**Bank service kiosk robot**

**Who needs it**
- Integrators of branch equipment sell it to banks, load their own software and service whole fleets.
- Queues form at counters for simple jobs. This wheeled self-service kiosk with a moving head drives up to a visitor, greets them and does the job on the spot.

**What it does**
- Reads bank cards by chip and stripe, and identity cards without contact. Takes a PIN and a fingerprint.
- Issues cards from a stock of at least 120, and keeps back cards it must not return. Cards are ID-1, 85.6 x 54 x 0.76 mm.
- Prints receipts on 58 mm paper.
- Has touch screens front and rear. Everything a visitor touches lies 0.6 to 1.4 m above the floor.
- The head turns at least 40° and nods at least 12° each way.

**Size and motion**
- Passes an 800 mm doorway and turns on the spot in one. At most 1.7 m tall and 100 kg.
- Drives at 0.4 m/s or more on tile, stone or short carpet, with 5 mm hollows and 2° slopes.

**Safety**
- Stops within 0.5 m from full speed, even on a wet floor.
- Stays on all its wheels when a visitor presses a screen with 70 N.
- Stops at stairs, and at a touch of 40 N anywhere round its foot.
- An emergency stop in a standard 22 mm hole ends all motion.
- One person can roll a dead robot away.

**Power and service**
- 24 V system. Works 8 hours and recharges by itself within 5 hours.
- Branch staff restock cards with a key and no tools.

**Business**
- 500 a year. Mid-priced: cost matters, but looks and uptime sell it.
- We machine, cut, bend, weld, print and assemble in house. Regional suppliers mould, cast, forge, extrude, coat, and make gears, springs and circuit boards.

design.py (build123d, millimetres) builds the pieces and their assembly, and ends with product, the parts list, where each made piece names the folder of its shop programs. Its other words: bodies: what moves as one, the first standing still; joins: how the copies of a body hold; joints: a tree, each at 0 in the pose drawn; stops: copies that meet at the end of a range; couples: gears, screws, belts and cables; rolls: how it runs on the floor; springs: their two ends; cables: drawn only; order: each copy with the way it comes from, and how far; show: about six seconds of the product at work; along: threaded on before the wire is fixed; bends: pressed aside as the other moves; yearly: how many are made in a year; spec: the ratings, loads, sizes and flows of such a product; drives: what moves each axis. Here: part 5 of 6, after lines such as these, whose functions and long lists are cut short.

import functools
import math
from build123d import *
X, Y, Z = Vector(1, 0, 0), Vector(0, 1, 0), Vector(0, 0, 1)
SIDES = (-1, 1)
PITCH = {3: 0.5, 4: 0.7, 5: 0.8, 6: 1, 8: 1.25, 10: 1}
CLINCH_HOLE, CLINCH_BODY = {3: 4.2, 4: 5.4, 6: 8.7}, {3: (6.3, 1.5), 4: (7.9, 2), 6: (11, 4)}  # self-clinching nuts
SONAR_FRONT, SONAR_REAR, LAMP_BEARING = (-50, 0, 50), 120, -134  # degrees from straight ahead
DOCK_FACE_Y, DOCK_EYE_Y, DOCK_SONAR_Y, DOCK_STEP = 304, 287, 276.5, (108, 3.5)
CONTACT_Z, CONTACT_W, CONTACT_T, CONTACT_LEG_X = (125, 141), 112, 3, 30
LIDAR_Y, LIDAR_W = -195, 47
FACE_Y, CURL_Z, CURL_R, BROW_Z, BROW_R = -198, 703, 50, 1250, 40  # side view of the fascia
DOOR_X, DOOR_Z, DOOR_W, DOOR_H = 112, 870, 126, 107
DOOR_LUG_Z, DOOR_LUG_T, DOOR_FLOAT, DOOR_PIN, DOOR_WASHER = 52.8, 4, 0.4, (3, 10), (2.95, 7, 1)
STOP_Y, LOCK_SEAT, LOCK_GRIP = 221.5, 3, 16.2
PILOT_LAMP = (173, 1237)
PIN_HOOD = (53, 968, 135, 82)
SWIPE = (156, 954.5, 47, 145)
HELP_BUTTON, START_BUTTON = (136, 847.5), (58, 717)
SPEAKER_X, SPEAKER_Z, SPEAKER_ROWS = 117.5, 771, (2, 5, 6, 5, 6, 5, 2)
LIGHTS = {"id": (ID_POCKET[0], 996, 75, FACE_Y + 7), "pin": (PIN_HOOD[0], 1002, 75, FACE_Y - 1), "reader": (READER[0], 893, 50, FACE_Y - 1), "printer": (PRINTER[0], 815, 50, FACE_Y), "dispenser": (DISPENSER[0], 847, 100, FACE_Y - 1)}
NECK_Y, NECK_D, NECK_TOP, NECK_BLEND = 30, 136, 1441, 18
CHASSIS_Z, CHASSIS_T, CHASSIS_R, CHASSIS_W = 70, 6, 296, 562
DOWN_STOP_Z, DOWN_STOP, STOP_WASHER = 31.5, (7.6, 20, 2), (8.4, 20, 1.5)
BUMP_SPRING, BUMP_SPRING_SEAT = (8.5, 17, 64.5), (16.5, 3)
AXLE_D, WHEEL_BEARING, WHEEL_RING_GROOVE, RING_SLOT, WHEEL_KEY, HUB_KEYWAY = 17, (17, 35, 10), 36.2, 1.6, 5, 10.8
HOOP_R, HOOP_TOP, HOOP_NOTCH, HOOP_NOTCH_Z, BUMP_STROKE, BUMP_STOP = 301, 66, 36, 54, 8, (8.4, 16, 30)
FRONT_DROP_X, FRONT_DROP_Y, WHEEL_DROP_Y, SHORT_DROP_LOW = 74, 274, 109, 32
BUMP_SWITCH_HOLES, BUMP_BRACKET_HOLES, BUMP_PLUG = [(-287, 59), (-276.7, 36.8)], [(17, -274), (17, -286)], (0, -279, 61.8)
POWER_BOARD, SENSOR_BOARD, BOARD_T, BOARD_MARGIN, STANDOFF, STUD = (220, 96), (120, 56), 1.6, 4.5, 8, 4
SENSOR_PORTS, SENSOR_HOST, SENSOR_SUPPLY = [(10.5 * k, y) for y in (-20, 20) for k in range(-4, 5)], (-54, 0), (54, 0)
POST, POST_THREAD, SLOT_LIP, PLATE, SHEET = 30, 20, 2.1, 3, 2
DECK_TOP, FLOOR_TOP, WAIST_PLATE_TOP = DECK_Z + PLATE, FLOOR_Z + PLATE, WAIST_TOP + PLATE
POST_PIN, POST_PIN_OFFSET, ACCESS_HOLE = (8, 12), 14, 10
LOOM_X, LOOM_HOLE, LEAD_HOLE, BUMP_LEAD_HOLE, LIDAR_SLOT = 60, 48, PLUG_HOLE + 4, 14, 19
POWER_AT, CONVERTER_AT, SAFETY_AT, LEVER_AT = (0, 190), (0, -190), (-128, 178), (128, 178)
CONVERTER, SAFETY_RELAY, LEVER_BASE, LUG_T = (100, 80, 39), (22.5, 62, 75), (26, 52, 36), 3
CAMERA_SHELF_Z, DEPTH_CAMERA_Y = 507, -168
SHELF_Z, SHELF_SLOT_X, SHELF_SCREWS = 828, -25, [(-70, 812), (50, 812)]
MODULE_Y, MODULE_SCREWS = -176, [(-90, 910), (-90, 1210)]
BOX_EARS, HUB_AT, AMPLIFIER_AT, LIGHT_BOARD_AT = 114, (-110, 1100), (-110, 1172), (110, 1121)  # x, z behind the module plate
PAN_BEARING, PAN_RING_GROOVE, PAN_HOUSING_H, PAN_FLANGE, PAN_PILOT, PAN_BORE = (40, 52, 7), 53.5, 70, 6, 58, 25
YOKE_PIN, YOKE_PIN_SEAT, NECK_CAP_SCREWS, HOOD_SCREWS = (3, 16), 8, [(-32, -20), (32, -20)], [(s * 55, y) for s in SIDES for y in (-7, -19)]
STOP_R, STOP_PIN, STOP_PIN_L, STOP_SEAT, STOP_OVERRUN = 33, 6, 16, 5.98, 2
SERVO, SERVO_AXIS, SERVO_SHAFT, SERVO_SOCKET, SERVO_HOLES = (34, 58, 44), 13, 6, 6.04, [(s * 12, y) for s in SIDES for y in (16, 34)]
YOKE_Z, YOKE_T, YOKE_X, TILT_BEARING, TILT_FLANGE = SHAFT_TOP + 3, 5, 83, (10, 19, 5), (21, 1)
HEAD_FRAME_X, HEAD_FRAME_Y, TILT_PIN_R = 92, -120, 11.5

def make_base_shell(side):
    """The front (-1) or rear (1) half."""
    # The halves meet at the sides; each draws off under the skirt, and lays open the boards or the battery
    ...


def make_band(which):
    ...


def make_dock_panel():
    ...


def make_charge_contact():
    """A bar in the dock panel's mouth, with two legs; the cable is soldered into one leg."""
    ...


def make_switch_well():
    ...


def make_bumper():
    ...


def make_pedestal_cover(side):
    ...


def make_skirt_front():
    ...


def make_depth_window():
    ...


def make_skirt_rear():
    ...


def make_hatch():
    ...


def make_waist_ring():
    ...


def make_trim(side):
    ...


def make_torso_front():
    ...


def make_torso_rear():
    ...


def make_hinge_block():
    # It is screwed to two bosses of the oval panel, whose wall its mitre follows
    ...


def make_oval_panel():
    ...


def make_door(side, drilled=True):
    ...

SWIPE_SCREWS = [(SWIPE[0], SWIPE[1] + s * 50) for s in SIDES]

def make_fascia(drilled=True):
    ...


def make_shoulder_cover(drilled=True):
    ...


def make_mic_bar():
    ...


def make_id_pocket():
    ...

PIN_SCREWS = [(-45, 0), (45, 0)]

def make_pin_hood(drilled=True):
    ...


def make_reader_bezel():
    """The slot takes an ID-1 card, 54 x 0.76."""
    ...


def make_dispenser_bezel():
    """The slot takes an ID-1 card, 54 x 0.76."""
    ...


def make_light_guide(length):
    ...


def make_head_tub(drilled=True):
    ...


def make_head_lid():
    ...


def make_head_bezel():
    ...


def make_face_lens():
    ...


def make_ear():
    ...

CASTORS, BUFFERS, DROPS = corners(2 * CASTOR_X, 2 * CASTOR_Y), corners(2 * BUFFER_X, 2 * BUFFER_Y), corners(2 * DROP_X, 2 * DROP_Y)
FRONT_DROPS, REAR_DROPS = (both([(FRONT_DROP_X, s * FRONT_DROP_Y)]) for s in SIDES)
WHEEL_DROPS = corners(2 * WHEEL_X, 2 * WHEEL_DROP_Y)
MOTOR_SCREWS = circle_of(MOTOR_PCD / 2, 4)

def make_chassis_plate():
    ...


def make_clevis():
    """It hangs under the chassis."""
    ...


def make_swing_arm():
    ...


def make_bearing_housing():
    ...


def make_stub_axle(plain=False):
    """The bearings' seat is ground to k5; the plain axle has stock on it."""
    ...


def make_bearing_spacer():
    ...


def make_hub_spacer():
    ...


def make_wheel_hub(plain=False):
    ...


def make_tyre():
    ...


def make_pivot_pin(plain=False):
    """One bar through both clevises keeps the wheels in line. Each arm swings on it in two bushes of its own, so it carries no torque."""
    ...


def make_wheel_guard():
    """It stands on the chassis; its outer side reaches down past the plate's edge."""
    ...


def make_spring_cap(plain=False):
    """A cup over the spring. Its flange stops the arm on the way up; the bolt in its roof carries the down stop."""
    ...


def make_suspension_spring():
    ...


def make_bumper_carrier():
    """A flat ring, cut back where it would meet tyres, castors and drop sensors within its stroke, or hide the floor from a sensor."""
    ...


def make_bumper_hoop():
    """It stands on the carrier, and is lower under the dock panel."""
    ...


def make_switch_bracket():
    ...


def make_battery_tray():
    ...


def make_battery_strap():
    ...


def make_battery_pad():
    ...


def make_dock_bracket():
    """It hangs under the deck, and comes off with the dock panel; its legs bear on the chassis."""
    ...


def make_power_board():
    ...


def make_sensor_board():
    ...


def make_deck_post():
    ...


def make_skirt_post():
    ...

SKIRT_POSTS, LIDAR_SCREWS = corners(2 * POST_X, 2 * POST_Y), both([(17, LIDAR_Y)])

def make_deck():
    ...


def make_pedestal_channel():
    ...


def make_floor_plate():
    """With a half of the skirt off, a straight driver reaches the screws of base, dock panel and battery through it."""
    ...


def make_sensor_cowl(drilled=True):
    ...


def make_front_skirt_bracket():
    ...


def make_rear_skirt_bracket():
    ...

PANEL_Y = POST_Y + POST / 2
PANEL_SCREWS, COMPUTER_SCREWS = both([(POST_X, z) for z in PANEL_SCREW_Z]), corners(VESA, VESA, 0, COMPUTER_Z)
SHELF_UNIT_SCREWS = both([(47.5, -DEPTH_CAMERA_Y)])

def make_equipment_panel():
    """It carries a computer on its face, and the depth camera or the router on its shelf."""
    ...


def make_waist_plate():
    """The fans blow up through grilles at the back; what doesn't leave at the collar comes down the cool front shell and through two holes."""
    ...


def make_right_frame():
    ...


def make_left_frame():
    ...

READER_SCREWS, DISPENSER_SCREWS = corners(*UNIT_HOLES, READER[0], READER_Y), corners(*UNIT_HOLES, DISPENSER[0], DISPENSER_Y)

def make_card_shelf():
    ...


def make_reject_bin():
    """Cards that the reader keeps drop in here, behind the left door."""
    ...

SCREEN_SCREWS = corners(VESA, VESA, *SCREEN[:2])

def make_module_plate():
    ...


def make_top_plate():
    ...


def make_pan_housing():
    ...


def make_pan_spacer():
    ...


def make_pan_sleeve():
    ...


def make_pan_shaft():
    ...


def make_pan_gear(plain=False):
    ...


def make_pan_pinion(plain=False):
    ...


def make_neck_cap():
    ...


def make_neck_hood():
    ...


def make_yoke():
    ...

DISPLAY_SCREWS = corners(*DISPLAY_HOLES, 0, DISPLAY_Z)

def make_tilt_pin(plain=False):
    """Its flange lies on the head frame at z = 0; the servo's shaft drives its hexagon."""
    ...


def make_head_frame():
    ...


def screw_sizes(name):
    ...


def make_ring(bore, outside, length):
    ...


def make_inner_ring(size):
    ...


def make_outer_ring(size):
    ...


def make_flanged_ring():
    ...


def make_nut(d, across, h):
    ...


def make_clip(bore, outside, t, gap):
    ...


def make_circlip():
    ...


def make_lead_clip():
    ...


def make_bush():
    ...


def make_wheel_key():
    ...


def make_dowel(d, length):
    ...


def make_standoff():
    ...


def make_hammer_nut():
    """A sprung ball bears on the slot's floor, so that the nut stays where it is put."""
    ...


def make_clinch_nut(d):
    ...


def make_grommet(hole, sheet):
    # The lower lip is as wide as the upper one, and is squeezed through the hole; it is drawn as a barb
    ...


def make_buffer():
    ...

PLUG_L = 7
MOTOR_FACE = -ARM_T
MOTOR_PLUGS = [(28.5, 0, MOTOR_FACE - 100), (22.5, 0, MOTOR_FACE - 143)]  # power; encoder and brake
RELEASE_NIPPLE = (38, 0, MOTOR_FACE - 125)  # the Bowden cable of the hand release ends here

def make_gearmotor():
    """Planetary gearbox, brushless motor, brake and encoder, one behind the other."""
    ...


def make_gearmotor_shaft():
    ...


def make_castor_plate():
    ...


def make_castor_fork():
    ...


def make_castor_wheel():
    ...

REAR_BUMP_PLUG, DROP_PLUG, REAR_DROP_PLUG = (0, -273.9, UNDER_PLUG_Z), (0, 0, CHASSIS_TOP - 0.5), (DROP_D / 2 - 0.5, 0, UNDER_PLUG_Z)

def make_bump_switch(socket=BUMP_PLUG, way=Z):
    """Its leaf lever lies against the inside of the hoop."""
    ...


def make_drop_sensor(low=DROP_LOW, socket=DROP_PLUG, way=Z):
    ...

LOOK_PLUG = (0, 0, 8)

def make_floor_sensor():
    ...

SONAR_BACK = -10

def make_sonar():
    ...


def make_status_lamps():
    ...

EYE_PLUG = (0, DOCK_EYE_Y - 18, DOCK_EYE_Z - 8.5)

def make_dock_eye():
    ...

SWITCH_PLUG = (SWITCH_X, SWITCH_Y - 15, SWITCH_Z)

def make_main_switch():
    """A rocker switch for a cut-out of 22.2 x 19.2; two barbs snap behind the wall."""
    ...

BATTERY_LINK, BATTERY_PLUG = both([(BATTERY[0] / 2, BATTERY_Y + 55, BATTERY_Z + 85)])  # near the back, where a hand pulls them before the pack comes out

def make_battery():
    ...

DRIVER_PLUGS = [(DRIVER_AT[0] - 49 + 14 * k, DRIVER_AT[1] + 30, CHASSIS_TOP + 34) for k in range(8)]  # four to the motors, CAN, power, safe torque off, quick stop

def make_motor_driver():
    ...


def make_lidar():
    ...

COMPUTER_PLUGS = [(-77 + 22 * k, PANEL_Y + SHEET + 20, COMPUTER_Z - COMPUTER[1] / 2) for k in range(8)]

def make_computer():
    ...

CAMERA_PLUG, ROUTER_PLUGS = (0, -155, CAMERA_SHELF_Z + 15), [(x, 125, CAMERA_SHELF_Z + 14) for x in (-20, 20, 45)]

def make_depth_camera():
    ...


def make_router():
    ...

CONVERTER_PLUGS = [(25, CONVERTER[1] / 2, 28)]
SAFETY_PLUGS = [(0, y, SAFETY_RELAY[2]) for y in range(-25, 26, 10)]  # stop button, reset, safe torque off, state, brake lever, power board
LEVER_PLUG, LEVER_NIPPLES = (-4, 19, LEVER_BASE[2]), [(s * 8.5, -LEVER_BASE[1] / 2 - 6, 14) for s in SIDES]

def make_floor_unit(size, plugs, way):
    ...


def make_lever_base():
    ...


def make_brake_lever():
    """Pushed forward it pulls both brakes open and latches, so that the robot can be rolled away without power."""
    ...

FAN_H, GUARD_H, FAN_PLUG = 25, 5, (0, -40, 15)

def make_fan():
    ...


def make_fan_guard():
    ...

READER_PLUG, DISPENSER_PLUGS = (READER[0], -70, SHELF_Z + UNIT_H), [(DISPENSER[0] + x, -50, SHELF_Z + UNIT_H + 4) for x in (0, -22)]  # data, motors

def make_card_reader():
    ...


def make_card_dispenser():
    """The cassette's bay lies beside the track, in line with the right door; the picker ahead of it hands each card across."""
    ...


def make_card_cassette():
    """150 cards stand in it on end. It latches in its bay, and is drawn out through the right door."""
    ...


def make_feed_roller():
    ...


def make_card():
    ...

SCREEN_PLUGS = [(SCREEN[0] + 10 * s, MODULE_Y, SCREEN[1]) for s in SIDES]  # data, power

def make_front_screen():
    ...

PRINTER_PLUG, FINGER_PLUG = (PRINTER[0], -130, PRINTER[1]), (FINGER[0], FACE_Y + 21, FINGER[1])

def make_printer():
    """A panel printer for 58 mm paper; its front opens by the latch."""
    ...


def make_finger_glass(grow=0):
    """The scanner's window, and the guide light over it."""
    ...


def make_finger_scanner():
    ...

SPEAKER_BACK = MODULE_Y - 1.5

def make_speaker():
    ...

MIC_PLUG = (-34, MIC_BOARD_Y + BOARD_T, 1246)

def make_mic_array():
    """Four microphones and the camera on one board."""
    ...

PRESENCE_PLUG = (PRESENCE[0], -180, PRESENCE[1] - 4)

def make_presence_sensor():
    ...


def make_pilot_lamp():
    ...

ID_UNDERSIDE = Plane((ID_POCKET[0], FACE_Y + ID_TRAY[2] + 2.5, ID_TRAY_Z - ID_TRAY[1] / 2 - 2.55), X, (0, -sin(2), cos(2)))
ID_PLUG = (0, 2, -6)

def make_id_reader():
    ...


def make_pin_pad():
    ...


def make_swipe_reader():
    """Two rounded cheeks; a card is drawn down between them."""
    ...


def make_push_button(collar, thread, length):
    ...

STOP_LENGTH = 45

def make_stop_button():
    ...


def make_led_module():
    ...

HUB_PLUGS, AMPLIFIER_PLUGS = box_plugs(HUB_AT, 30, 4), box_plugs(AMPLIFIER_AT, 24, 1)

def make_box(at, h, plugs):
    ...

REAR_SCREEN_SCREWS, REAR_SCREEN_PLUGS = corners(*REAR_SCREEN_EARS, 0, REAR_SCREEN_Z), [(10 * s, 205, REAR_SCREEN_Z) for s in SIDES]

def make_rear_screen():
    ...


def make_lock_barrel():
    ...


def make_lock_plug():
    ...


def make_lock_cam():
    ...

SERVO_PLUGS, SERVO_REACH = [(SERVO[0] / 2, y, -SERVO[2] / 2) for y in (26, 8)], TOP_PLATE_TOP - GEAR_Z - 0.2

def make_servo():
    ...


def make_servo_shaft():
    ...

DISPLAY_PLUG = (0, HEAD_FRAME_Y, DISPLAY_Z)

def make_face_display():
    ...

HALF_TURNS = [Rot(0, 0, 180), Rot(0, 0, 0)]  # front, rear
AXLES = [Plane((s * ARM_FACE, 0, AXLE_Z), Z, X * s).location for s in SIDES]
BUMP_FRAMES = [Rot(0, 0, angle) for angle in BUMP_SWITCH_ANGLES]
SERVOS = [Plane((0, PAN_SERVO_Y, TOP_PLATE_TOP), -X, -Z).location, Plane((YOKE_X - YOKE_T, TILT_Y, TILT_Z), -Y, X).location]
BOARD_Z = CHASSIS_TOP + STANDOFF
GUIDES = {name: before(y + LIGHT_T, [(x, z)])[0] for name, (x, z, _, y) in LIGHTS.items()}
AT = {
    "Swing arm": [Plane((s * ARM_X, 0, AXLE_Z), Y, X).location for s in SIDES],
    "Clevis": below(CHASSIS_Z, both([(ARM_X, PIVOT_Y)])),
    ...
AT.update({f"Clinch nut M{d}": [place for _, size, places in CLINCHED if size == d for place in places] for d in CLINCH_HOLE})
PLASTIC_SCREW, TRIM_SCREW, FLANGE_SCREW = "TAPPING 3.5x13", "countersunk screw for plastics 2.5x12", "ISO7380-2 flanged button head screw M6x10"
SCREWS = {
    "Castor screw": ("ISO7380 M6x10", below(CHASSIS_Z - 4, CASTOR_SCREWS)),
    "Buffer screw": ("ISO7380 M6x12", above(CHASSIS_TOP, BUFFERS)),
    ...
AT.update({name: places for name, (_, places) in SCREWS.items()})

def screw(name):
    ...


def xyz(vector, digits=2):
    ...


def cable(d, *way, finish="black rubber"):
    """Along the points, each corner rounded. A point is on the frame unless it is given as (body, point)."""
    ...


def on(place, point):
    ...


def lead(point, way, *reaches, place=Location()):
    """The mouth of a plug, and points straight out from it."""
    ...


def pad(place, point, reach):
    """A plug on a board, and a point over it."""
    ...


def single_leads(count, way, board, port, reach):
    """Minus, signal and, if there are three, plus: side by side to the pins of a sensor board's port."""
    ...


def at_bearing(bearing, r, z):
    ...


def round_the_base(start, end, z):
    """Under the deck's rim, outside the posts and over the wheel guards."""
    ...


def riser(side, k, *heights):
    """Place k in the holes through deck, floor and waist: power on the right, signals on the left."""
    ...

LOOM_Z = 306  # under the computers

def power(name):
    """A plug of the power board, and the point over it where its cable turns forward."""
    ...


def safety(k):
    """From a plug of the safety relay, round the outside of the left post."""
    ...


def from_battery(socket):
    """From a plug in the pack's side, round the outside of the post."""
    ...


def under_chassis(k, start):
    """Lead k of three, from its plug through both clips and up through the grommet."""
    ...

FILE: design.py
def base_cables():
    sensors, _, reflex = AT["Sensor board"]
    red, grey = {"finish": "red rubber"}, {"finish": "grey rubber"}
    spare = iter(SENSOR_PORTS[9:])  # the reflex board's rear row
    down = lambda name, side, k, z: [*power(name), *riser(side, k, LOOM_Z, z)]
    cables = [cable(8, *down("battery", 1, 2, BATTERY_PLUG[2]), *from_battery(BATTERY_PLUG)[::-1], **red),
              cable(7, *down("drive", 1, 1, 160), *lead(DRIVER_PLUGS[5], Z, 43)[::-1], **red),
              cable(3, *down("sensors", 1, 8, 150), *pad(sensors, SENSOR_SUPPLY, 64)[::-1]),
              cable(3, *down("reflex", 1, 9, 150), *pad(reflex, SENSOR_SUPPLY, 64)[::-1]),
              cable(2.5, *down("lidar", 1, 10, 176), *lead((3.5, LIDAR_Y, DECK_TOP), -Z, 18)[::-1]),
              cable(4, *down("switch", -1, 11, 178), *round_the_base(-90, -118, 184), *lead(SWITCH_PLUG, -Y, 18)[::-1]),
              cable(3, *pad(reflex, next(spare), 60), *lead(DRIVER_PLUGS[7], Z, 28)[::-1], **grey),
              cable(2.5, *pad(reflex, next(spare), 40), *pad(sensors, SENSOR_PORTS[12], 40)[::-1], **grey),
              cable(2.5, *under_chassis(1, lead(REAR_BUMP_PLUG, Y, 4, place=BUMP_FRAMES[-1])), *pad(reflex, next(spare), 54)[::-1], **grey)]
    for k, place, port in zip((2, 0), AT["Rear drop sensor"], SENSOR_PORTS[13:]):
        cables.append(cable(2.5, *under_chassis(k, lead(REAR_DROP_PLUG, X, 15, place=place)), *pad(sensors, port, 54)[::-1], **grey))
    for side, place in zip(SIDES, AT["Floor sensor"]):
        mouth, out = lead(LOOK_PLUG, Z, 12, place=place)
        cables.append(cable(2.5, mouth, out, *riser(side, 7, out.Z, 172), *pad(reflex, next(spare), 86)[::-1], **grey))
    for side, z, k in zip(SIDES, CONTACT_Z[::-1], (11, 3)):
        leg, level_ = Vector(side * CONTACT_LEG_X, DOCK_FACE_Y - 23, z), 186 + 2 * side
        cables.append(cable(3, leg, leg - Y * 24, *round_the_base(160, 100, level_), *riser(1, k, level_, LOOM_Z), *(p - X * 2 * side for p in power("charger")[::-1]), finish="red rubber" if side > 0 else "black rubber"))
    for k, (side, arm, axle) in enumerate(zip(SIDES, ("left arm", "right arm"), AXLES)):
        for j, (d, socket) in enumerate(zip((6, 5), MOTOR_PLUGS)):
            mouth, over = lead(Vector(socket) - X, X, 45 + 7 * j, place=axle)
            cables.append(cable(d, (arm, mouth), (arm, over), *lead(DRIVER_PLUGS[2 * k + j], Z, 38 + 7 * k)[::-1], finish="orange rubber" if j == 0 else "grey rubber"))
        nipple = on(AT["Lever base"][0], LEVER_NIPPLES[k])
        cables.append(cable(5, nipple, nipple - Y * 30, (80 + 10 * side, PANEL_Y, 295), *riser(side, 0, 300, 170), (arm, on(axle, RELEASE_NIPPLE))))  # Bowden cable
    drop = lambda p: [*lead(DROP_PLUG, Z, 12, place=Pos(*p)), Vector(*p).normalized() * 266 + Z * 116]
    ranging = [lead((0, 0, SONAR_BACK), -Z, 13, place=place) for place in AT["Sonar"] + AT["Status lamps"]] + [lead(EYE_PLUG, -Z, 13)] + [drop(p) for p in DROPS if p[1] > 0]
    guarding = [[*lead(BUMP_PLUG, Z, 25, place=frame), on(frame, (0, -250, 110))] for frame in AT["Bump switch"]]
    guarding += [drop(p) for p in FRONT_DROPS + WHEEL_DROPS + [p for p in DROPS if p[1] < 0]]
    bearing = lambda feed: math.degrees(math.atan2(round(feed[0].X, 3) + 0, -feed[0].Y))
    for board, feeds, ports in ((sensors, ranging, SENSOR_PORTS[:9] + SENSOR_PORTS[16:]), (reflex, guarding, SENSOR_PORTS[:9] + list(spare))):
        for k, (feed, port) in enumerate(zip(sorted(feeds, key=bearing), ports, strict=True)):
            start, z = bearing(feed), 174 + 3 * (k % 7)
            side = math.copysign(1, start)
            ring = round_the_base(start - side * 10, side * 28, z) if abs(start) > 45 else [at_bearing(min(1.5 * abs(start), 32) * side, 215, z)]
            end = (board, port, z - BOARD_Z)
            cables += single_leads(3, feed + ring, *end) if round(start) == LAMP_BEARING else [cable(2.5, *feed, *ring, *pad(*end)[::-1], **grey)]
    state, torque_off = safety(3), safety(2)
    watched = [[*state, *riser(-1, 3, state[-1].Z, 180)], down("drive sense", -1, 5, 180), down("dock sense", -1, 6, 180)]
    cables += [cable(2.5, *way, *pad(sensors, port, 94)[::-1], **grey) for way, port in zip(watched, SENSOR_PORTS[9:])]
    return cables + [cable(4, *torque_off, *riser(-1, 10, torque_off[-1].Z, 165), *lead(DRIVER_PLUGS[6], Z, 35)[::-1], finish="yellow rubber")]


def computer(which, k):
    """From a socket under the chassis computer (0) or the service computer (1), in through its panel."""
    mouth, under = lead(COMPUTER_PLUGS[k], -Z, 26, place=HALF_TURNS[which])
    return [mouth, under, Vector(under.X, under.Y * 0.55, under.Z)]


def skirt_cables():
    red, grey, relay = {"finish": "red rubber"}, {"finish": "grey rubber"}, AT["Safety relay"][0]
    cables = [cable(5, *power("chassis computer"), (0, 50, LOOM_Z), (10, -45, 292), *computer(0, 2)[1::-1], **red),
              cable(5, *power("service computer"), *computer(1, 5)[1::-1], **red),
              cable(8, *power("converter"), (20, 0, LOOM_Z), *lead(CONVERTER_PLUGS[0], Y, 70, place=AT["Converter"][0])[::-1], **red),
              cable(6, *lead(SAFETY_PLUGS[5], Z, 35, place=relay), power("safety relay")[1] + Z * 70, power("safety relay")[0], finish="yellow rubber"),
              cable(3, *lead(SAFETY_PLUGS[4], Z, 20, place=relay), (90, LEVER_AT[1] + LEVER_PLUG[1], 360), *lead(LEVER_PLUG, Z, 30, place=AT["Lever base"][0])[::-1], finish="yellow rubber"),
              cable(4, *lead(DRIVER_PLUGS[4], Z, 35), *riser(-1, 4, 170, 292), *computer(0, 7)[::-1], **grey),
              cable(4, *pad(AT["Sensor board"][0], SENSOR_HOST, 80), *riser(-1, 2, 170, 292), *computer(0, 6)[1::-1], **grey),
              cable(4, *lead((0, LIDAR_Y, DECK_TOP), -Z, 18), *riser(-1, 9, 176, 292), *computer(0, 5)[1::-1], **grey),
              cable(4, *pad(AT["Sensor board"][2], SENSOR_HOST, 90), *riser(-1, 8, 176, 292), *computer(0, 4)[1::-1], **grey),
              cable(4, *from_battery(BATTERY_LINK), *riser(-1, 1, BATTERY_LINK[2], 292), *computer(0, 1)[1::-1], **grey),
              cable(5, *lead(CAMERA_PLUG, Y, 100), Vector(0, -40, 292), *computer(0, 3)[1::-1], **grey),
              cable(3, *power("router"), (30, 40, LOOM_Z), *lead(ROUTER_PLUGS[2], -Y, 78)[::-1])]
    cables += [cable(5, *lead(socket, -Y, 100), Vector(socket[0], 18, 292), *computer(which, 4 * which)[::-1], finish="blue rubber") for which, socket in enumerate(ROUTER_PLUGS[:2])]
    cables += [cable(2.5, *lead(FAN_PLUG, -Y, place=place), *riser(side, 4, 627, LOOM_Z), *power(name)[::-1]) for side, name, place in zip(SIDES, ("left fan", "right fan"), AT["Fan"])]
    return cables


def torso_cables():
    grey, hub = {"finish": "grey rubber"}, iter(HUB_PLUGS)
    slot = lambda k, *heights: [Vector(SHELF_SLOT_X + 9 * (k % 5 - 2), -98 + 22 * (k // 5), z) for z in heights]
    lane = lambda point, y: [Vector(point), Vector(Vector(point).X, y, Vector(point).Z)]
    back = lambda socket, y: lane(Vector(socket) + Y * PLUG_L, y)
    from_hub = lambda y=-98: back(next(hub), y)
    from_skirt = lambda side, k, j: [*riser(side, k, 292 if side < 0 else LOOM_Z, 680), *slot(j, 780, 1010)]
    stop, reset = safety(0), safety(1)
    cables = [cable(7, *power("hub"), *from_skirt(1, 0, 20), *from_hub(-70)[::-1], finish="red rubber"),
              cable(5, *stop, *riser(-1, 3, stop[-1].Z, 690), Vector(0, 150, 760), *lead((0, STOP_Y - STOP_LENGTH, DOOR_Z), -Y, 19)[::-1], finish="yellow rubber"),
              cable(3, *reset, *riser(-1, 11, reset[-1].Z, 690), *back((START_BUTTON[0], FACE_Y + 30, START_BUTTON[1]), -100)[::-1], finish="yellow rubber"),
              cable(5, *computer(1, 0), *from_skirt(-1, 9, 21), *from_hub(-80)[::-1], **grey),
              cable(5, *computer(1, 1), *from_skirt(-1, 8, 22), *back(SCREEN_PLUGS[0], -90)[::-1], **grey),
              cable(5, *computer(1, 2), *from_skirt(-1, 7, 23), *lead(REAR_SCREEN_PLUGS[0], -Y, 60)[::-1], **grey),
              cable(3, *power("front screen"), *from_skirt(1, 5, 19), *back(SCREEN_PLUGS[1], -90)[::-1]),
              cable(3, *power("rear screen"), *from_skirt(1, 6, 29), *lead(REAR_SCREEN_PLUGS[1], -Y, 60)[::-1]),
              cable(4, *power("dispenser"), *from_skirt(1, 7, 14), *lead(DISPENSER_PLUGS[1], Z, 115)[::-1], finish="orange rubber")]
    for socket in (READER_PLUG, DISPENSER_PLUGS[0]):
        cables.append(cable(5, *from_hub(), *lead(socket, Z, 140)[::-1]))
    for k, socket in enumerate((PRINTER_PLUG, FINGER_PLUG)):
        cables.append(cable(4, *from_hub(), *slot(k, 1000, 790), *back(socket, -98)[::-1]))
    ends = [lead(ID_PLUG, Y, 25, place=ID_UNDERSIDE.location), lane((PIN_HOOD[0], FACE_Y + 76, 957.5), -85), lane((SWIPE[0], FACE_Y + 9, SWIPE[1]), -85), back(MIC_PLUG, -110), back(AMPLIFIER_PLUGS[0], -105)]
    cables += [cable(4, *from_hub(), *end[::-1]) for end in ends]
    board = AT["Sensor board"][1]
    cables += [cable(3, *from_hub(), *pad(board, port, 66)[::-1]) for port in (SENSOR_HOST, SENSOR_SUPPLY)]
    cables += [cable(3, *back(socket, -110), *slot(k, 1000, 800), *back((s * SPEAKER_X, SPEAKER_BACK, SPEAKER_Z), -98)[::-1]) for k, s, socket in zip((2, 3), SIDES, AMPLIFIER_PLUGS[2:])]
    led = lambda name: on(GUIDES[name], (0, 0, -2.5))
    across = Vector(SHELF_SLOT_X, FACE_Y + 9, LIGHTS["dispenser"][1])
    ends = [lane(led("id"), -100), lane(led("pin"), -100), lane(led("reader"), -100), [*lane(led("printer"), -76), *slot(7, 1000)],
            [on(GUIDES["dispenser"], (-20, 0, -1.3)), across + X * 35, *lane(across, -98), *slot(4, 1000)], back(PRESENCE_PLUG, -120), lane((PILOT_LAMP[0], FACE_Y + 12, PILOT_LAMP[1]), -120),
            back((HELP_BUTTON[0], FACE_Y + 20, HELP_BUTTON[1]), -95)]
    for end, port, count in zip(ends, SENSOR_PORTS[::2], (3, 3, 3, 3, 3, 3, 2, 2)):
        cables += single_leads(count, end, board, port, 64)
    neck = lambda *points: [("neck", p) for p in points]
    servo = lambda k, reach, socket=0: lead(SERVO_PLUGS[socket], X, reach, place=SERVOS[k])
    cables += [cable(4, *from_hub(-60), Vector(-80, 95, 1200), Vector(-80, 95, 1297), *servo(0, 26)[::-1]),
               cable(4, *from_hub(-60), (-5, NECK_Y, 1170), *neck((-5, NECK_Y, 1472), (56, -97, 1472), *servo(1, 23)[::-1])),
               cable(4, *power("pan servo"), *from_skirt(1, 10, 30), Vector(-95, 85, 1200), Vector(-95, 85, 1297), *servo(0, 26, 1)[::-1], finish="orange rubber"),
               cable(4, *power("tilt servo"), *from_skirt(1, 2, 33), (0, NECK_Y - 6, 1170), *neck((0, NECK_Y - 6, 1467), (56, -90, 1467), *servo(1, 16, 1)[::-1]), finish="orange rubber"),
               cable(5, *computer(1, 3), *from_skirt(-1, 0, 24), (4, NECK_Y, 1170), *neck((4, NECK_Y, 1484)), ("head", (0, -88, 1484)), *(("head", p) for p in lead(DISPLAY_PLUG, Y, 25)[::-1]), **grey)]
    return cables


if __name__ == "__main__":
    assembly = Compound(children=[
        make_chassis_plate(),  # Chassis plate-1
        make_bumper_carrier(),  # Bumper carrier-1
        make_bumper_hoop(),  # Bumper hoop-1
        make_bumper(),  # Bumper-1
        make_battery_tray(),  # Battery tray-1
        make_battery(),  # Battery-1
        make_battery_strap(),  # Battery strap-1
        make_motor_driver(),  # Motor driver-1
        make_dock_bracket(),  # Dock bracket-1
        make_dock_panel(),  # Dock panel-1
        make_dock_eye(),  # Dock eye-1
        make_deck(),  # Deck-1
        make_base_shell(-1),  # Base front-1
        make_base_shell(1),  # Base rear-1
        make_band("front"),  # Front band-1
        make_band("left"),  # Left band-1
        make_band("right"),  # Right band-1
        make_switch_well(),  # Switch well-1
        make_pedestal_cover(-1),  # Front pedestal cover-1
        make_pedestal_cover(1),  # Rear pedestal cover-1
        make_floor_plate(),  # Floor plate-1
        make_depth_camera(),  # Depth camera-1
        make_router(),  # Router-1
        make_skirt_front(),  # Skirt front-1
        make_skirt_rear(),  # Skirt rear-1
        make_hatch(),  # Hatch-1
        make_waist_plate(),  # Waist plate-1
        make_waist_ring(),  # Waist ring-1
        make_left_frame(),  # Left frame-1
        make_right_frame(),  # Right frame-1
        make_card_shelf(),  # Card shelf-1
        make_card_reader(),  # Card reader-1
        make_card_dispenser(),  # Card dispenser-1
        make_card_cassette(),  # Card cassette-1
        make_reject_bin(),  # Reject bin-1
        make_top_plate(),  # Top plate-1
        make_shoulder_cover(),  # Shoulder cover-1
        make_fascia(),  # Fascia-1
        make_mic_bar(),  # Mic bar-1
        make_mic_array(),  # Mic array-1
        make_presence_sensor(),  # Presence sensor-1
        make_printer(),  # Printer-1
        make_finger_scanner(),  # Finger scanner-1
        make_finger_glass(),  # Finger glass-1
        make_swipe_reader(),  # Swipe reader-1
        make_id_pocket(),  # Id pocket-1
        ID_UNDERSIDE.location * make_id_reader(),  # Id reader-1
        make_pin_hood(),  # Pin hood-1
        make_reader_bezel(),  # Reader bezel-1
        make_dispenser_bezel(),  # Dispenser bezel-1
        make_module_plate(),  # Module plate-1
        make_front_screen(),  # Front screen-1
        make_box(HUB_AT, 68, HUB_PLUGS),  # Hub-1
        make_box(AMPLIFIER_AT, 50, AMPLIFIER_PLUGS),  # Amplifier-1
        make_torso_front(),  # Torso front-1
        make_torso_rear(),  # Torso rear-1
        make_oval_panel(),  # Oval panel-1
        make_rear_screen(),  # Rear screen-1
        make_door(-1),  # Left door-1
        make_door(1),  # Right door-1
        make_trim(-1),  # Front trim-1
        make_trim(1),  # Top trim-1
        make_yoke(),  # Yoke-1
        make_neck_hood(),  # Neck hood-1
        make_head_frame(),  # Head frame-1
        make_face_display(),  # Face display-1
        make_head_bezel(),  # Head bezel-1
        make_face_lens(),  # Face lens-1
        make_head_tub(),  # Head tub-1
        make_head_lid(),  # Head lid-1
        *[place * make_swing_arm() for place in AT["Swing arm"]],  # Swing arm
        *[place * make_clevis() for place in AT["Clevis"]],  # Clevis
        *[place * make_bush() for place in AT["Pivot bush"]],  # Pivot bush
        AT["Pivot pin"][0] * make_pivot_pin(),  # Pivot pin-1
        *[place * make_circlip() for place in AT["Pivot circlip"]],  # Pivot circlip
        *[place * make_bearing_housing() for place in AT["Bearing housing"]],  # Bearing housing
        *[place * make_stub_axle() for place in AT["Stub axle"]],  # Stub axle
        *[place * make_wheel_hub() for place in AT["Wheel hub"]],  # Wheel hub
        *[place * make_tyre() for place in AT["Tyre"]],  # Tyre
        *[place * make_wheel_key() for place in AT["Wheel key"]],  # Wheel key
        *[place * make_gearmotor() for place in AT["Gearmotor"]],  # Gearmotor
        *[place * make_gearmotor_shaft() for place in AT["Gearmotor shaft"]],  # Gearmotor shaft
        *[place * make_inner_ring(WHEEL_BEARING) for place in AT["Wheel bearing inner"]],  # Wheel bearing inner
        *[place * make_outer_ring(WHEEL_BEARING) for place in AT["Wheel bearing outer"]],  # Wheel bearing outer
        *[place * make_bearing_spacer() for place in AT["Bearing spacer"]],  # Bearing spacer
        *[place * make_hub_spacer() for place in AT["Hub spacer"]],  # Hub spacer
        *[place * make_clip(WHEEL_RING_GROOVE - 4.6, WHEEL_RING_GROOVE, 1.5, 7) for place in AT["Wheel snap ring"]],  # Wheel snap ring
        *[place * make_ring(6.4, 25, 1.5) for place in AT["Wheel washer"]],  # Wheel washer
        *[place * make_ring(*DOWN_STOP) for place in AT["Down stop"]],  # Down stop
        *[place * make_ring(*STOP_WASHER) for place in AT["Stop washer"]],  # Stop washer
        *[place * make_suspension_spring() for place in AT["Suspension spring"]],  # Suspension spring
        *[place * make_ring(*BUMP_SPRING) for place in AT["Bump spring"]],  # Bump spring
        *[place * make_spring_cap() for place in AT["Spring cap"]],  # Spring cap
        *[place * make_nut(8, 13, 6.8) for place in AT["Spring nut"]],  # Spring nut
        *[place * make_castor_plate() for place in AT["Castor plate"]],  # Castor plate
        *[place * make_castor_fork() for place in AT["Castor fork"]],  # Castor fork
        *[place * make_castor_wheel() for place in AT["Castor wheel"]],  # Castor wheel
        *[place * make_buffer() for place in AT["Buffer"]],  # Buffer
        *[place * make_wheel_guard() for place in AT["Wheel guard"]],  # Wheel guard
        *[place * make_switch_bracket() for place in AT["Switch bracket"]],  # Switch bracket
        *[place * make_bump_switch() for place in AT["Bump switch"]],  # Bump switch
        AT["Rear bump switch"][0] * make_bump_switch(REAR_BUMP_PLUG, Y),  # Rear bump switch-1
        *[place * make_drop_sensor() for place in AT["Drop sensor"]],  # Drop sensor
        *[place * make_drop_sensor(SHORT_DROP_LOW) for place in AT["Front drop sensor"]],  # Front drop sensor
        *[place * make_drop_sensor(SHORT_DROP_LOW) for place in AT["Wheel drop sensor"]],  # Wheel drop sensor
        *[place * make_drop_sensor(SHORT_DROP_LOW, REAR_DROP_PLUG, X) for place in AT["Rear drop sensor"]],  # Rear drop sensor
        *[place * make_lead_clip() for place in AT["Lead clip"]],  # Lead clip
        *[place * make_sensor_cowl() for place in AT["Sensor cowl"]],  # Sensor cowl
        *[place * make_floor_sensor() for place in AT["Floor sensor"]],  # Floor sensor
        *[place * make_ring(*BUMP_STOP) for place in AT["Bump stop"]],  # Bump stop
        *[place * make_battery_pad() for place in AT["Battery pad"]],  # Battery pad
        *[place * make_dowel(*POST_PIN) for place in AT["Post pin"]],  # Post pin
        *[place * make_standoff() for place in AT["Standoff"]],  # Standoff
        AT["Power board"][0] * make_power_board(),  # Power board-1
        AT["Converter"][0] * make_floor_unit(CONVERTER, CONVERTER_PLUGS, Y),  # Converter-1
        AT["Safety relay"][0] * make_floor_unit(SAFETY_RELAY, SAFETY_PLUGS, Z),  # Safety relay-1
        AT["Lever base"][0] * make_lever_base(),  # Lever base-1
        AT["Brake lever"][0] * make_brake_lever(),  # Brake lever-1
        *[place * make_sensor_board() for place in AT["Sensor board"]],  # Sensor board
        *[place * make_charge_contact() for place in AT["Charge contact"]],  # Charge contact
        *[place * make_sonar() for place in AT["Sonar"]],  # Sonar
        AT["Status lamps"][0] * make_status_lamps(),  # Status lamps-1
        AT["Main switch"][0] * make_main_switch(),  # Main switch-1
        *[place * make_deck_post() for place in AT["Deck post"]],  # Deck post
        AT["Lidar"][0] * make_lidar(),  # Lidar-1
        *[place * make_skirt_post() for place in AT["Skirt post"]],  # Skirt post
        *[place * make_pedestal_channel() for place in AT["Pedestal channel"]],  # Pedestal channel
        *[place * make_equipment_panel() for place in AT["Equipment panel"]],  # Equipment panel
        *[place * make_computer() for place in AT["Computer"]],  # Computer
        *[place * make_hammer_nut() for place in AT["Hammer nut"]],  # Hammer nut
        *[place * make_front_skirt_bracket() for place in AT["Front skirt bracket"]],  # Front skirt bracket
        *[place * make_rear_skirt_bracket() for place in AT["Rear skirt bracket"]],  # Rear skirt bracket
        AT["Depth window"][0] * make_depth_window(),  # Depth window-1
        *[place * make_fan() for place in AT["Fan"]],  # Fan
        *[place * make_fan_guard() for place in AT["Fan guard"]],  # Fan guard
        *[place * make_grommet(LOOM_HOLE, PLATE) for place in AT["Loom grommet"]],  # Loom grommet
        *[place * make_grommet(LEAD_HOLE, SHEET) for place in AT["Lead grommet"]],  # Lead grommet
        *[place * make_grommet(BUMP_LEAD_HOLE, CHASSIS_T) for place in AT["Switch grommet"]],  # Switch grommet
        AT["Feed roller"][0] * make_feed_roller(),  # Feed roller-1
        AT["Card"][0] * make_card(),  # Card-1
        *[place * make_light_guide(LIGHTS["reader"][2]) for place in AT["Short light guide"]],  # Short light guide
        *[place * make_light_guide(LIGHTS["id"][2]) for place in AT["Light guide"]],  # Light guide
        AT["Long light guide"][0] * make_light_guide(LIGHTS["dispenser"][2]),  # Long light guide-1
        *[place * make_led_module() for place in AT["Led module"]],  # Led module
        *[place * make_speaker() for place in AT["Speaker"]],  # Speaker
        AT["Pilot lamp"][0] * make_pilot_lamp(),  # Pilot lamp-1
        AT["Pin pad"][0] * make_pin_pad(),  # Pin pad-1
        AT["Help button"][0] * make_push_button(15, 12, 20),  # Help button-1
        AT["Start button"][0] * make_push_button(27, 22, 30),  # Start button-1
        AT["Stop button"][0] * make_stop_button(),  # Stop button-1
        AT["Help button nut"][0] * make_nut(12, 14, 3),  # Help button nut-1
        AT["Start button nut"][0] * make_nut(22, 25, 3),  # Start button nut-1
        AT["Stop button nut"][0] * make_nut(22, 26, 5),  # Stop button nut-1
        *[place * make_lock_barrel() for place in AT["Lock barrel"]],  # Lock barrel
        *[place * make_lock_plug() for place in AT["Lock plug"]],  # Lock plug
        *[place * make_lock_cam() for place in AT["Lock cam"]],  # Lock cam
        *[place * make_nut(19, 22, 3) for place in AT["Lock nut"]],  # Lock nut
        *[place * make_hinge_block() for place in AT["Hinge block"]],  # Hinge block
        *[place * make_dowel(*DOOR_PIN) for place in AT["Door pin"]],  # Door pin
        *[place * make_ring(*DOOR_WASHER) for place in AT["Door washer"]],  # Door washer
        AT["Pan housing"][0] * make_pan_housing(),  # Pan housing-1
        AT["Pan shaft"][0] * make_pan_shaft(),  # Pan shaft-1
        AT["Pan gear"][0] * make_pan_gear(),  # Pan gear-1
        AT["Neck cap"][0] * make_neck_cap(),  # Neck cap-1
        *[place * make_inner_ring(PAN_BEARING) for place in AT["Pan bearing inner"]],  # Pan bearing inner
        *[place * make_outer_ring(PAN_BEARING) for place in AT["Pan bearing outer"]],  # Pan bearing outer
        AT["Pan spacer"][0] * make_pan_spacer(),  # Pan spacer-1
        AT["Pan sleeve"][0] * make_pan_sleeve(),  # Pan sleeve-1
        AT["Pan snap ring"][0] * make_clip(PAN_RING_GROOVE - 4.6, PAN_RING_GROOVE, 1.5, 8),  # Pan snap ring-1
        AT["Pan stop pin"][0] * make_dowel(STOP_PIN, STOP_PIN_L),  # Pan stop pin-1
        *[place * make_dowel(STOP_PIN, STOP_PIN_L) for place in AT["Tilt stop pin"]],  # Tilt stop pin
        *[place * make_dowel(*YOKE_PIN) for place in AT["Yoke pin"]],  # Yoke pin
        AT["Pan pinion"][0] * make_pan_pinion(),  # Pan pinion-1
        AT["Pinion washer"][0] * make_ring(3.2, 9, 0.8),  # Pinion washer-1
        *[place * make_servo() for place in AT["Servo"]],  # Servo

        *[place * make_servo_shaft() for place in AT["Servo shaft"]],  # Servo shaft
        *[place * make_inner_ring(TILT_BEARING) for place in AT["Tilt bearing inner"]],  # Tilt bearing inner
        *[place * make_flanged_ring() for place in AT["Tilt bearing outer"]],  # Tilt bearing outer
        *[place * make_tilt_pin() for place in AT["Tilt pin"]],  # Tilt pin
        *[place * make_ear() for place in AT["Ear"]],  # Ear
        *[place * make_clinch_nut(3) for place in AT["Clinch nut M3"]],  # Clinch nut M3
        *[place * make_clinch_nut(4) for place in AT["Clinch nut M4"]],  # Clinch nut M4
        *[place * make_clinch_nut(6) for place in AT["Clinch nut M6"]],  # Clinch nut M6
        *[place * screw("Castor screw") for place in AT["Castor screw"]],  # Castor screw
        *[place * screw("Buffer screw") for place in AT["Buffer screw"]],  # Buffer screw
        *[place * screw("Carrier screw") for place in AT["Carrier screw"]],  # Carrier screw
        *[place * screw("Bump switch screw") for place in AT["Bump switch screw"]],  # Bump switch screw
        *[place * screw("Switch bracket screw") for place in AT["Switch bracket screw"]],  # Switch bracket screw
        *[place * screw("Clevis screw") for place in AT["Clevis screw"]],  # Clevis screw
        *[place * screw("Gearmotor screw") for place in AT["Gearmotor screw"]],  # Gearmotor screw
        *[place * screw("Wheel screw") for place in AT["Wheel screw"]],  # Wheel screw
        *[place * screw("Spring bolt") for place in AT["Spring bolt"]],  # Spring bolt
        *[place * screw("Spring cap screw") for place in AT["Spring cap screw"]],  # Spring cap screw
        *[place * screw("Bump stop screw") for place in AT["Bump stop screw"]],  # Bump stop screw
        *[place * screw("Guard screw") for place in AT["Guard screw"]],  # Guard screw
        *[place * screw("Clip screw") for place in AT["Clip screw"]],  # Clip screw
        *[place * screw("Strap screw") for place in AT["Strap screw"]],  # Strap screw
        *[place * screw("Driver screw") for place in AT["Driver screw"]],  # Driver screw
        *[place * screw("Board screw") for place in AT["Board screw"]],  # Board screw
        *[place * screw("Dock panel screw") for place in AT["Dock panel screw"]],  # Dock panel screw
        *[place * screw("Dock bracket screw") for place in AT["Dock bracket screw"]],  # Dock bracket screw
        *[place * screw("Deck post screw") for place in AT["Deck post screw"]],  # Deck post screw
        *[place * screw("Lidar screw") for place in AT["Lidar screw"]],  # Lidar screw
        *[place * screw("Channel screw") for place in AT["Channel screw"]],  # Channel screw
        *[place * screw("Base shell screw") for place in AT["Base shell screw"]],  # Base shell screw
        *[place * screw("Pedestal screw") for place in AT["Pedestal screw"]],  # Pedestal screw
        *[place * screw("Skirt post screw") for place in AT["Skirt post screw"]],  # Skirt post screw
        *[place * screw("Computer screw") for place in AT["Computer screw"]],  # Computer screw
        *[place * screw("Shelf unit screw") for place in AT["Shelf unit screw"]],  # Shelf unit screw
        *[place * screw("Panel screw") for place in AT["Panel screw"]],  # Panel screw
        *[place * screw("Skirt bracket screw") for place in AT["Skirt bracket screw"]],  # Skirt bracket screw
        *[place * screw("Supply screw") for place in AT["Supply screw"]],  # Supply screw
        *[place * screw("Cowl screw") for place in AT["Cowl screw"]],  # Cowl screw
        *[place * screw("Front skirt screw") for place in AT["Front skirt screw"]],  # Front skirt screw
        *[place * screw("Rear skirt screw") for place in AT["Rear skirt screw"]],  # Rear skirt screw
        *[place * screw("Cam screw") for place in AT["Cam screw"]],  # Cam screw
        *[place * screw("Waist screw") for place in AT["Waist screw"]],  # Waist screw
        *[place * screw("Fan screw") for place in AT["Fan screw"]],  # Fan screw
        *[place * screw("Frame screw") for place in AT["Frame screw"]],  # Frame screw
        *[place * screw("Card unit screw") for place in AT["Card unit screw"]],  # Card unit screw
        *[place * screw("Bin screw") for place in AT["Bin screw"]],  # Bin screw
        *[place * screw("Card shelf screw") for place in AT["Card shelf screw"]],  # Card shelf screw
        *[place * screw("Pan housing screw") for place in AT["Pan housing screw"]],  # Pan housing screw
        *[place * screw("Pan servo screw") for place in AT["Pan servo screw"]],  # Pan servo screw
        *[place * screw("Gear screw") for place in AT["Gear screw"]],  # Gear screw
        AT["Pinion screw"][0] * screw("Pinion screw"),  # Pinion screw-1
        *[place * screw("Shoulder screw") for place in AT["Shoulder screw"]],  # Shoulder screw
        *[place * screw("Unit screw") for place in AT["Unit screw"]],  # Unit screw
        *[place * screw("Mic screw") for place in AT["Mic screw"]],  # Mic screw
        *[place * screw("Swipe screw") for place in AT["Swipe screw"]],  # Swipe screw
        *[place * screw("Pin pad screw") for place in AT["Pin pad screw"]],  # Pin pad screw
        *[place * screw("Screen screw") for place in AT["Screen screw"]],  # Screen screw
        *[place * screw("Box screw") for place in AT["Box screw"]],  # Box screw
        *[place * screw("Fascia screw") for place in AT["Fascia screw"]],  # Fascia screw
        *[place * screw("Module screw") for place in AT["Module screw"]],  # Module screw
        *[place * screw("Front shell screw") for place in AT["Front shell screw"]],  # Front shell screw
        *[place * screw("Rear screen screw") for place in AT["Rear screen screw"]],  # Rear screen screw
        *[place * screw("Hinge screw") for place in AT["Hinge screw"]],  # Hinge screw
        *[place * screw("Rear shell screw") for place in AT["Rear shell screw"]],  # Rear shell screw
        *[place * screw("Trim screw") for place in AT["Trim screw"]],  # Trim screw
        *[place * screw("Tilt servo screw") for place in AT["Tilt servo screw"]],  # Tilt servo screw
        *[place * screw("Tilt pin screw") for place in AT["Tilt pin screw"]],  # Tilt pin screw
        *[place * screw("Display screw") for place in AT["Display screw"]],  # Display screw
        *[place * screw("Bezel screw") for place in AT["Bezel screw"]],  # Bezel screw
        *[place * screw("Ear screw") for place in AT["Ear screw"]],  # Ear screw
        *[place * screw("Tub screw") for place in AT["Tub screw"]],  # Tub screw
        *[place * screw("Yoke screw") for place in AT["Yoke screw"]],  # Yoke screw
        *[place * screw("Neck cap screw") for place in AT["Neck cap screw"]],  # Neck cap screw
        *[place * screw("Hood screw") for place in AT["Hood screw"]],  # Hood screw
        *[place * screw("Lid screw") for place in AT["Lid screw"]],  # Lid screw
    ])


# ---------------------------------------------------------------- the product
def copies(*names, pick=slice(None)):
    return [copy for name in names for copy in [f"{name}-{k + 1}" for k in range(len(AT.get(name, [0])))][pick]]


def share(index, count, *names):
    """The copies that belong to one of count equal sub-assemblies."""
    return [copy for name in names for each_ in [len(AT[name]) // count] for copy in copies(name, pick=slice(index * each_, (index + 1) * each_))]


def made(material, finish, *names):
    return {name: {"folder": name.lower().replace(" ", "_"), "material": material, "finish": finish} for name in names}


def thread(d, start, end, male=False, pitch=None):
    return {"male": male, "d": d, "pitch": pitch or PITCH[d], "from": xyz(start), "to": xyz(end)}


def tapped(d, points, way, depth):
    return [thread(d, p, Vector(p) + way * depth) for p in points]


def bought(name, grams, finish="black plastic", threads=(), **words):
    return {"bought": name, "grams": grams, "finish": finish, **({"threads": list(threads)} if threads else {}), **words}


def screw_piece(standard):
    _, d, length = screw_sizes(standard)
    if standard == TRIM_SCREW:
        return bought(standard, 0.5, "blackened steel", [thread(d, (0, 0, -1.3), (0, 0, -length), True, -1.1)], material="steel")
    if standard.startswith("ISO7380-2"):
        return bought(standard, {3: 0.6, 6: 4}[d], "blackened steel", [thread(d, (0, 0, 0), (0, 0, -length), True)], material="steel")
    return {"bought": standard, "finish": "blackened steel"}


WHITE, DARK, BLACK, BLUE = "#f4f4f5 paint", "#3c3c3e paint", "#1c1c1e paint", "#5a9fe0 plastic"
STEEL, ALUMINIUM = "mild steel S235", "aluminium 6061-T6"
GEARMOTOR = "brushless gear motor 24 V 120 W 3000 rpm, planetary 45:1, with spring brake, hand release and 1000-line encoder"
CASTOR = "swivel castor, top plate 70 x 62, 50 x 27 polyurethane, offset 16, 60 kg"
SERVO_UNIT = "geared servo 24 V 2.5 N m, RS-485, absolute encoder, hexagon shaft 6"
DISPENSER_UNIT = "card dispenser 24 V with feed motor and latching side cassette for 150 cards, USB"
FINGER_UNIT = "optical fingerprint scanner 5 V with guide light, USB"
CAM_LOCK = "cam lock 19 x 16, keyed alike"
RELEASE_LEVER = "latching brake release lever for two Bowden cables, with switch 24 V"

pieces = {
    **made("ABS", WHITE, "Base front", "Base rear", "Front pedestal cover", "Rear pedestal cover", "Skirt front", "Skirt rear", "Hatch", "Torso front", "Torso rear", "Head tub", "Head lid", "Head bezel", "Ear"),
    **made("ABS", BLUE, "Front band", "Left band", "Right band", "Dock panel"),
    **made("ABS", DARK, "Oval panel", "Left door", "Right door", "Mic bar", "Id pocket", "Pin hood", "Reader bezel", "Dispenser bezel"),
    **made("PC-ABS", DARK, "Fascia", "Shoulder cover"),
    **made("PP", "#d9dadc plastic", "Front trim", "Top trim"),
    **made("ABS", "#77787b paint", "Waist ring"),
    **made("foam", "#2874c4 plastic", "Bumper"),
    **made("acrylic", "#232325 plastic", "Face lens", "Depth window"),
    **made("acrylic", "#19e6ee plastic", "Short light guide", "Light guide", "Long light guide"),
    **made("PA12", "#f4f4f5 plastic", "Switch well"),
    **made("ABS", "black plastic", "Neck hood", "Wheel guard", "Sensor cowl"),
    **made("brass C260", "nickel", "Charge contact"),
    **made(STEEL, BLACK, "Chassis plate", "Bumper carrier", "Bumper hoop", "Switch bracket", "Deck", "Pedestal channel", "Floor plate", "Neck cap"),
    **made(STEEL, "zinc steel", "Battery tray", "Battery strap", "Dock bracket", "Front skirt bracket", "Rear skirt bracket", "Equipment panel", "Waist plate", "Left frame", "Right frame", "Card shelf",
           "Reject bin", "Module plate", "Top plate", "Head frame"),
    **made("aluminium 6063-T6", "aluminium", "Deck post", "Skirt post", "Clevis", "Hinge block"),
    **made(ALUMINIUM, "aluminium", "Swing arm", "Bearing housing", "Wheel hub", "Spring cap", "Pan housing", "Pan spacer", "Pan sleeve", "Pan shaft", "Pan gear"),
    **made("aluminium 5052-H32", "aluminium", "Yoke"),
    **made("steel C45", "blackened steel", "Stub axle", "Pivot pin", "Bearing spacer", "Hub spacer", "Tilt pin"),
    **made("spring steel", "zinc steel", "Suspension spring"),
    **made("TPU", "black plastic", "Tyre"),
    **made("brass C360", "brass", "Pan pinion"),
    **made("FR4", "green", "Power board", "Sensor board"),
    "Gearmotor": bought(GEARMOTOR, 2400, "black paint", tapped(5, [(*p, MOTOR_FACE) for p in MOTOR_SCREWS], -Z, 10), material="steel"),
    "Gearmotor shaft": bought(GEARMOTOR, 35, "steel", material="steel"),
    "Castor plate": bought(CASTOR, 160, "blackened steel", material="steel"),
    "Castor fork": bought(CASTOR, 130, "blackened steel", material="steel"),
    "Castor wheel": bought(CASTOR, 60),
    **dict.fromkeys(("Wheel bearing inner", "Wheel bearing outer"), {"bought": "BEARING 6003"}),
    **{f"Tilt bearing {ring}": bought("flanged ball bearing F6800-2RS, 10 x 19 x 5, flange 21 x 1", grams, "steel", material="steel") for ring, grams in (("inner", 1.8), ("outer", 4.4))},
    **dict.fromkeys(("Pan bearing inner", "Pan bearing outer"), bought("thin section ball bearing 6808-2RS, 40 x 52 x 7", 16, "steel", material="steel")),
    "Wheel snap ring": bought("bore snap ring SB 35 x 1.5", 2.6, "blackened steel", material="spring steel"),
    "Pan snap ring": bought("bore snap ring SB 52 x 1.5", 4, "blackened steel", material="spring steel"),
    "Pivot bush": bought("flanged composite bush 15 x 17 x 9, flange 23, steel lined with PTFE", 4.8, "steel", material="steel"),
    "Pivot circlip": bought("shaft circlip DIN 471 15 x 1, groove 14.3 x 1.1", 0.7, "blackened steel", material="spring steel"),
    "Bump spring": bought("polyurethane rubber buffer tube 8.5 x 17 x 64.5, 90 Shore A", 13, "yellow rubber", material="rubber"),
    "Lead clip": bought("nylon P-clip 6 mm, 10 wide, M4, black", 0.65, material="PA6"),
    "Post pin": {"bought": "ISO2338 8x12"},
    "Wheel key": bought("round-ended feather key 5 x 5 x 16", 2.9, "steel", material="steel C45"),
    "Wheel washer": bought("large or penny washer M6, 25 x 1.5, zinc steel", 5.4, "zinc steel", material="mild steel"),
    "Pinion washer": bought("large or penny washer ISO7093 M3, 9 x 0.8, zinc steel", 0.35, "zinc steel", material="mild steel"),
    "Down stop": bought("rubber washer 7.6 x 20 x 2", 0.6, "black rubber", material="rubber"),
    "Stop washer": bought("large or penny washer M8, 20 x 1.5, zinc steel", 3, "zinc steel", material="mild steel"),
    "Bump stop": bought("aluminium spacer 8.4 x 16 x 30", 12, "aluminium", material="aluminium"),
    "Battery pad": bought("self-adhesive EPDM foam pad 36 x 16 x 4", 0.3, "black rubber", material="foam"),
    "Spring nut": {"bought": "ISO4032 M8"},
    "Door pin": bought("knurled pin 3 x 10, knurled over its outer half", 0.5, "steel", material="steel"),
    "Door washer": bought("nylon retaining washer for a 3 pin, 7 x 1", 0.04, "white plastic", material="PA6"),
    "Pan stop pin": {"bought": "ISO2338 6x16"},
    "Tilt stop pin": {"bought": "ISO2338 6x16"},
    "Yoke pin": {"bought": "ISO2338 3x16"},
    "Standoff": bought("brass board pillar M3 x 8 with stud", 1.8, "brass", [thread(3, (0, 0, 0), (0, 0, -STUD), True), thread(3, (0, 0, STANDOFF), (0, 0, 2))], material="brass"),
    "Hammer nut": bought("slot nut with spring ball for profile 30, slot 8, M6, steel", 9.5, "zinc steel", [thread(6, (0, 0, 1.6), (0, 0, -4.2))], material="mild steel"),
    **{f"Clinch nut M{d}": {"bought": f"CLINCH M{d}"} for d in CLINCH_HOLE},
    "Loom grommet": bought("rubber grommet for a 48 hole in 3 sheet", 2.5, "black rubber", material="rubber"),
    "Lead grommet": bought("rubber grommet for a 22 hole in 2 sheet", 1, "black rubber", material="rubber"),
    "Switch grommet": bought("rubber grommet for a 14 hole in 6 plate", 0.8, "black rubber", material="rubber"),
    "Buffer": bought("rubber buffer mount 20 x 40 M6, 45 Shore A, two tapped holes", 24, "black rubber", [thread(6, (0, 0, 0), (0, 0, 8)), thread(6, (0, 0, 40), (0, 0, 32))], material="rubber"),
    "Bump switch": bought("microswitch V3 with leaf lever and plug, 5 V", 10),
    "Rear bump switch": bought("microswitch V3 with leaf lever and side plug, 5 V", 10),
    **{name: bought(f"infrared drop sensor 5 V, {barrel_} barrel M10 x 1, {socket} plug", 18, threads=[thread(10, (0, 0, CHASSIS_Z), DROP_PLUG, True)])
       for name, barrel_, socket in (("Drop sensor", "long", "end"), ("Front drop sensor", "short", "end"), ("Wheel drop sensor", "short", "end"), ("Rear drop sensor", "short", "swivelling side"))},
    "Floor sensor": bought("time-of-flight floor sensor 5 V 0.1 A, 8 x 8 zones over 60 degrees, 15 Hz, one-wire", 6),
    "Sonar": bought("ultrasonic ranging module 5 V, 40 kHz, one-wire", 10),
    "Status lamps": bought("two-LED status lamp module 5 V", 3),
    "Dock eye": bought("infrared docking receiver 5 V", 9),
    "Main switch": bought("rocker switch 24 V 6 A, snap-in 22.2 x 19.2", 9),
    "Battery": bought("lithium-ion battery pack 25.9 V 53 Ah with protection board, thermistor, charge cut-off and CAN gauge", 8200, "#2b4f8f plastic"),
    "Motor driver": bought("two-channel brushless motor driver 24 V, 2 x 15 A peak, with brake outputs, encoder, quick stop and safe torque off inputs, CAN", 520, "black paint", material="aluminium"),
    "Converter": bought("buck-boost DC/DC converter, 18 to 36 V in, 24 V 15 A out", 480, "aluminium", material="aluminium"),
    "Safety relay": bought("two-channel safety relay 24 V, monitored reset, three force-guided paths of 6 A and a signal contact", 170, "#e2b81c plastic"),
    "Lever base": bought(RELEASE_LEVER, 90),
    "Brake lever": bought(RELEASE_LEVER, 65, "#c0281e paint", material="steel"),
    "Lidar": bought("2D lidar 5 V 2 W, 12 m", 90, "#d4d4d6 plastic", tapped(3, [(x, 0, DECK_TOP) for x, _ in LIDAR_SCREWS], Z, 7)),
    "Computer": bought("fanless industrial computer 24 V 30 W, VESA 75", 1400, "#55585c paint", tapped(4, [(x, PANEL_Y + SHEET, z) for x, z in COMPUTER_SCREWS], Y, 8), material="aluminium"),
    "Depth camera": bought("stereo depth camera 5 V, USB", 110, threads=tapped(4, [(x, -y, CAMERA_SHELF_Z) for x, y in SHELF_UNIT_SCREWS], Z, 8)),
    "Router": bought("Wi-Fi router 12 V 4 W", 180, threads=tapped(4, [(*p, CAMERA_SHELF_Z) for p in SHELF_UNIT_SCREWS], Z, 8)),
    "Fan": bought("fan 80 x 25, 24 V 2 W", 80),
    "Fan guard": bought("plastic finger guard 80 x 80 x 5", 10),
    "Card reader": bought("motorised chip and stripe card reader 24 V, USB", 1100, threads=tapped(4, [(*p, SHELF_Z) for p in READER_SCREWS], Z, 8)),
    "Card dispenser": bought(DISPENSER_UNIT, 2100, threads=tapped(4, [(*p, SHELF_Z) for p in DISPENSER_SCREWS], Z, 8)),
    "Feed roller": bought(DISPENSER_UNIT, 20, "black rubber", material="rubber"),
    "Card cassette": bought(DISPENSER_UNIT, 130),
    "Card": bought("bank card ID-1", 5, "#d8b24a plastic"),
    "Front screen": bought("13.3 inch open-frame touch monitor 12 V 10 W, VESA 75", 1300, "#2c2c2e plastic", tapped(4, [(x, MODULE_Y, z) for x, z in SCREEN_SCREWS], -Y, 8)),
    "Rear screen": bought("10.4 inch open-frame touch monitor 12 V 7 W", 900, "#2c2c2e plastic"),
    "Face display": bought("7 inch USB display module 5 V 3 W", 240, threads=tapped(3, [(x, HEAD_FRAME_Y, z) for x, z in DISPLAY_SCREWS], -Y, 6)),
    "Printer": bought("thermal panel printer 24 V for 58 mm paper, USB", 380, "#303032 plastic"),
    "Finger scanner": bought(FINGER_UNIT, 55, "#303032 plastic"),
    "Finger glass": bought(FINGER_UNIT, 10, "#19e6ee plastic", material="glass"),
    "Speaker": bought("loudspeaker 50 mm, 4 ohm 5 W", 45),
    "Mic array": bought("four-microphone array with camera 5 V, USB", 35),
    "Presence sensor": bought("presence sensor module 5 V", 12, "#4a4a4c plastic"),
    "Pilot lamp": bought("panel LED 5 mm with resistor, 5 V", 1, "#303032 plastic"),
    "Id reader": bought("contactless identity card reader 5 V, USB", 60),
    "Pin pad": bought("encrypting PIN pad 5 V, 16 keys, USB", 380, "#2c4448 paint", tapped(3, [(*p, 0) for p in PIN_SCREWS], Z, 6.5), material="stainless steel 304"),
    "Swipe reader": bought("magnetic stripe swipe reader 5 V, USB", 140, "#38383a plastic", tapped(3, [(x, FACE_Y, z) for x, z in SWIPE_SCREWS], -Y, 7)),
    "Help button": bought("panel push button 12 mm, 5 V", 8, "#303032 plastic", [thread(12, (0, 0, 0), (0, 0, -14), True, 1)]),
    "Start button": bought("panel push button 22 mm, 24 V", 25, "#303032 plastic", [thread(22, (0, 0, 0), (0, 0, -14), True, 1)]),
    "Stop button": bought("emergency stop button 22 mm, head 38, two opening contacts 24 V 3 A", 45, "#d4582c plastic", [thread(22, (0, 0, 0), (0, 0, -16), True, 1.5)]),
    "Help button nut": bought("panel nut M12 x 1", 1.5, "nickel", [thread(12, (0, 0, 0), (0, 0, 3), pitch=1)], material="brass"),
    "Start button nut": bought("panel nut M22 x 1", 4, "nickel", [thread(22, (0, 0, 0), (0, 0, 3), pitch=1)], material="brass"),
    "Stop button nut": bought("panel nut M22 x 1.5", 1.5, threads=[thread(22, (0, 0, 0), (0, 0, 5), pitch=1.5)]),
    "Led module": bought("cyan LED module 5 V 60 mA, one-wire", 1, "white plastic"),
    "Hub": bought("powered USB hub, 14 ports with 5, 12 and 24 V and RS-485, 150 W", 260),
    "Amplifier": bought("USB audio amplifier 12 V 2 x 5 W", 110),
    "Lock barrel": bought(CAM_LOCK, 20, "nickel", [thread(19, (0, 0, 0), (0, 0, -LOCK_GRIP + 0.1), True, 1)], material="zinc"),
    "Lock plug": bought(CAM_LOCK, 12, "nickel", [thread(4, (0, 0, -LOCK_GRIP - 1.9), (0, 0, -LOCK_GRIP + 8))], material="zinc"),
    "Lock cam": bought("cam 35 for a cam lock, square 7", 9, "zinc steel", material="mild steel"),
    "Lock nut": bought("panel nut M19 x 1", 3, "zinc steel", [thread(19, (0, 0, 0), (0, 0, 3), pitch=1)], material="mild steel"),
    "Servo": bought(SERVO_UNIT, 150, threads=tapped(3, [(*p, 0) for p in SERVO_HOLES], -Z, 7)),
    "Servo shaft": bought(SERVO_UNIT, 14, "steel", [thread(3, (0, 0, SERVO_REACH), (0, 0, SERVO_REACH - 9))], material="steel"),
    **{name: screw_piece(standard) for name, (standard, _) in SCREWS.items()},
}

HANDS, HOLDERS = ("left", "right"), ("left door", "right door", "frame")
bodies = {"frame": ["Chassis plate-1"]}
joints, stops = [], []


def hinge(name, parent, at, axis, parts, **words):
    bodies[name] = parts
    joints.append({"name": name, "type": "hinge", "on": parent, "moves": name, "at": xyz(at), "axis": xyz(axis), **words})
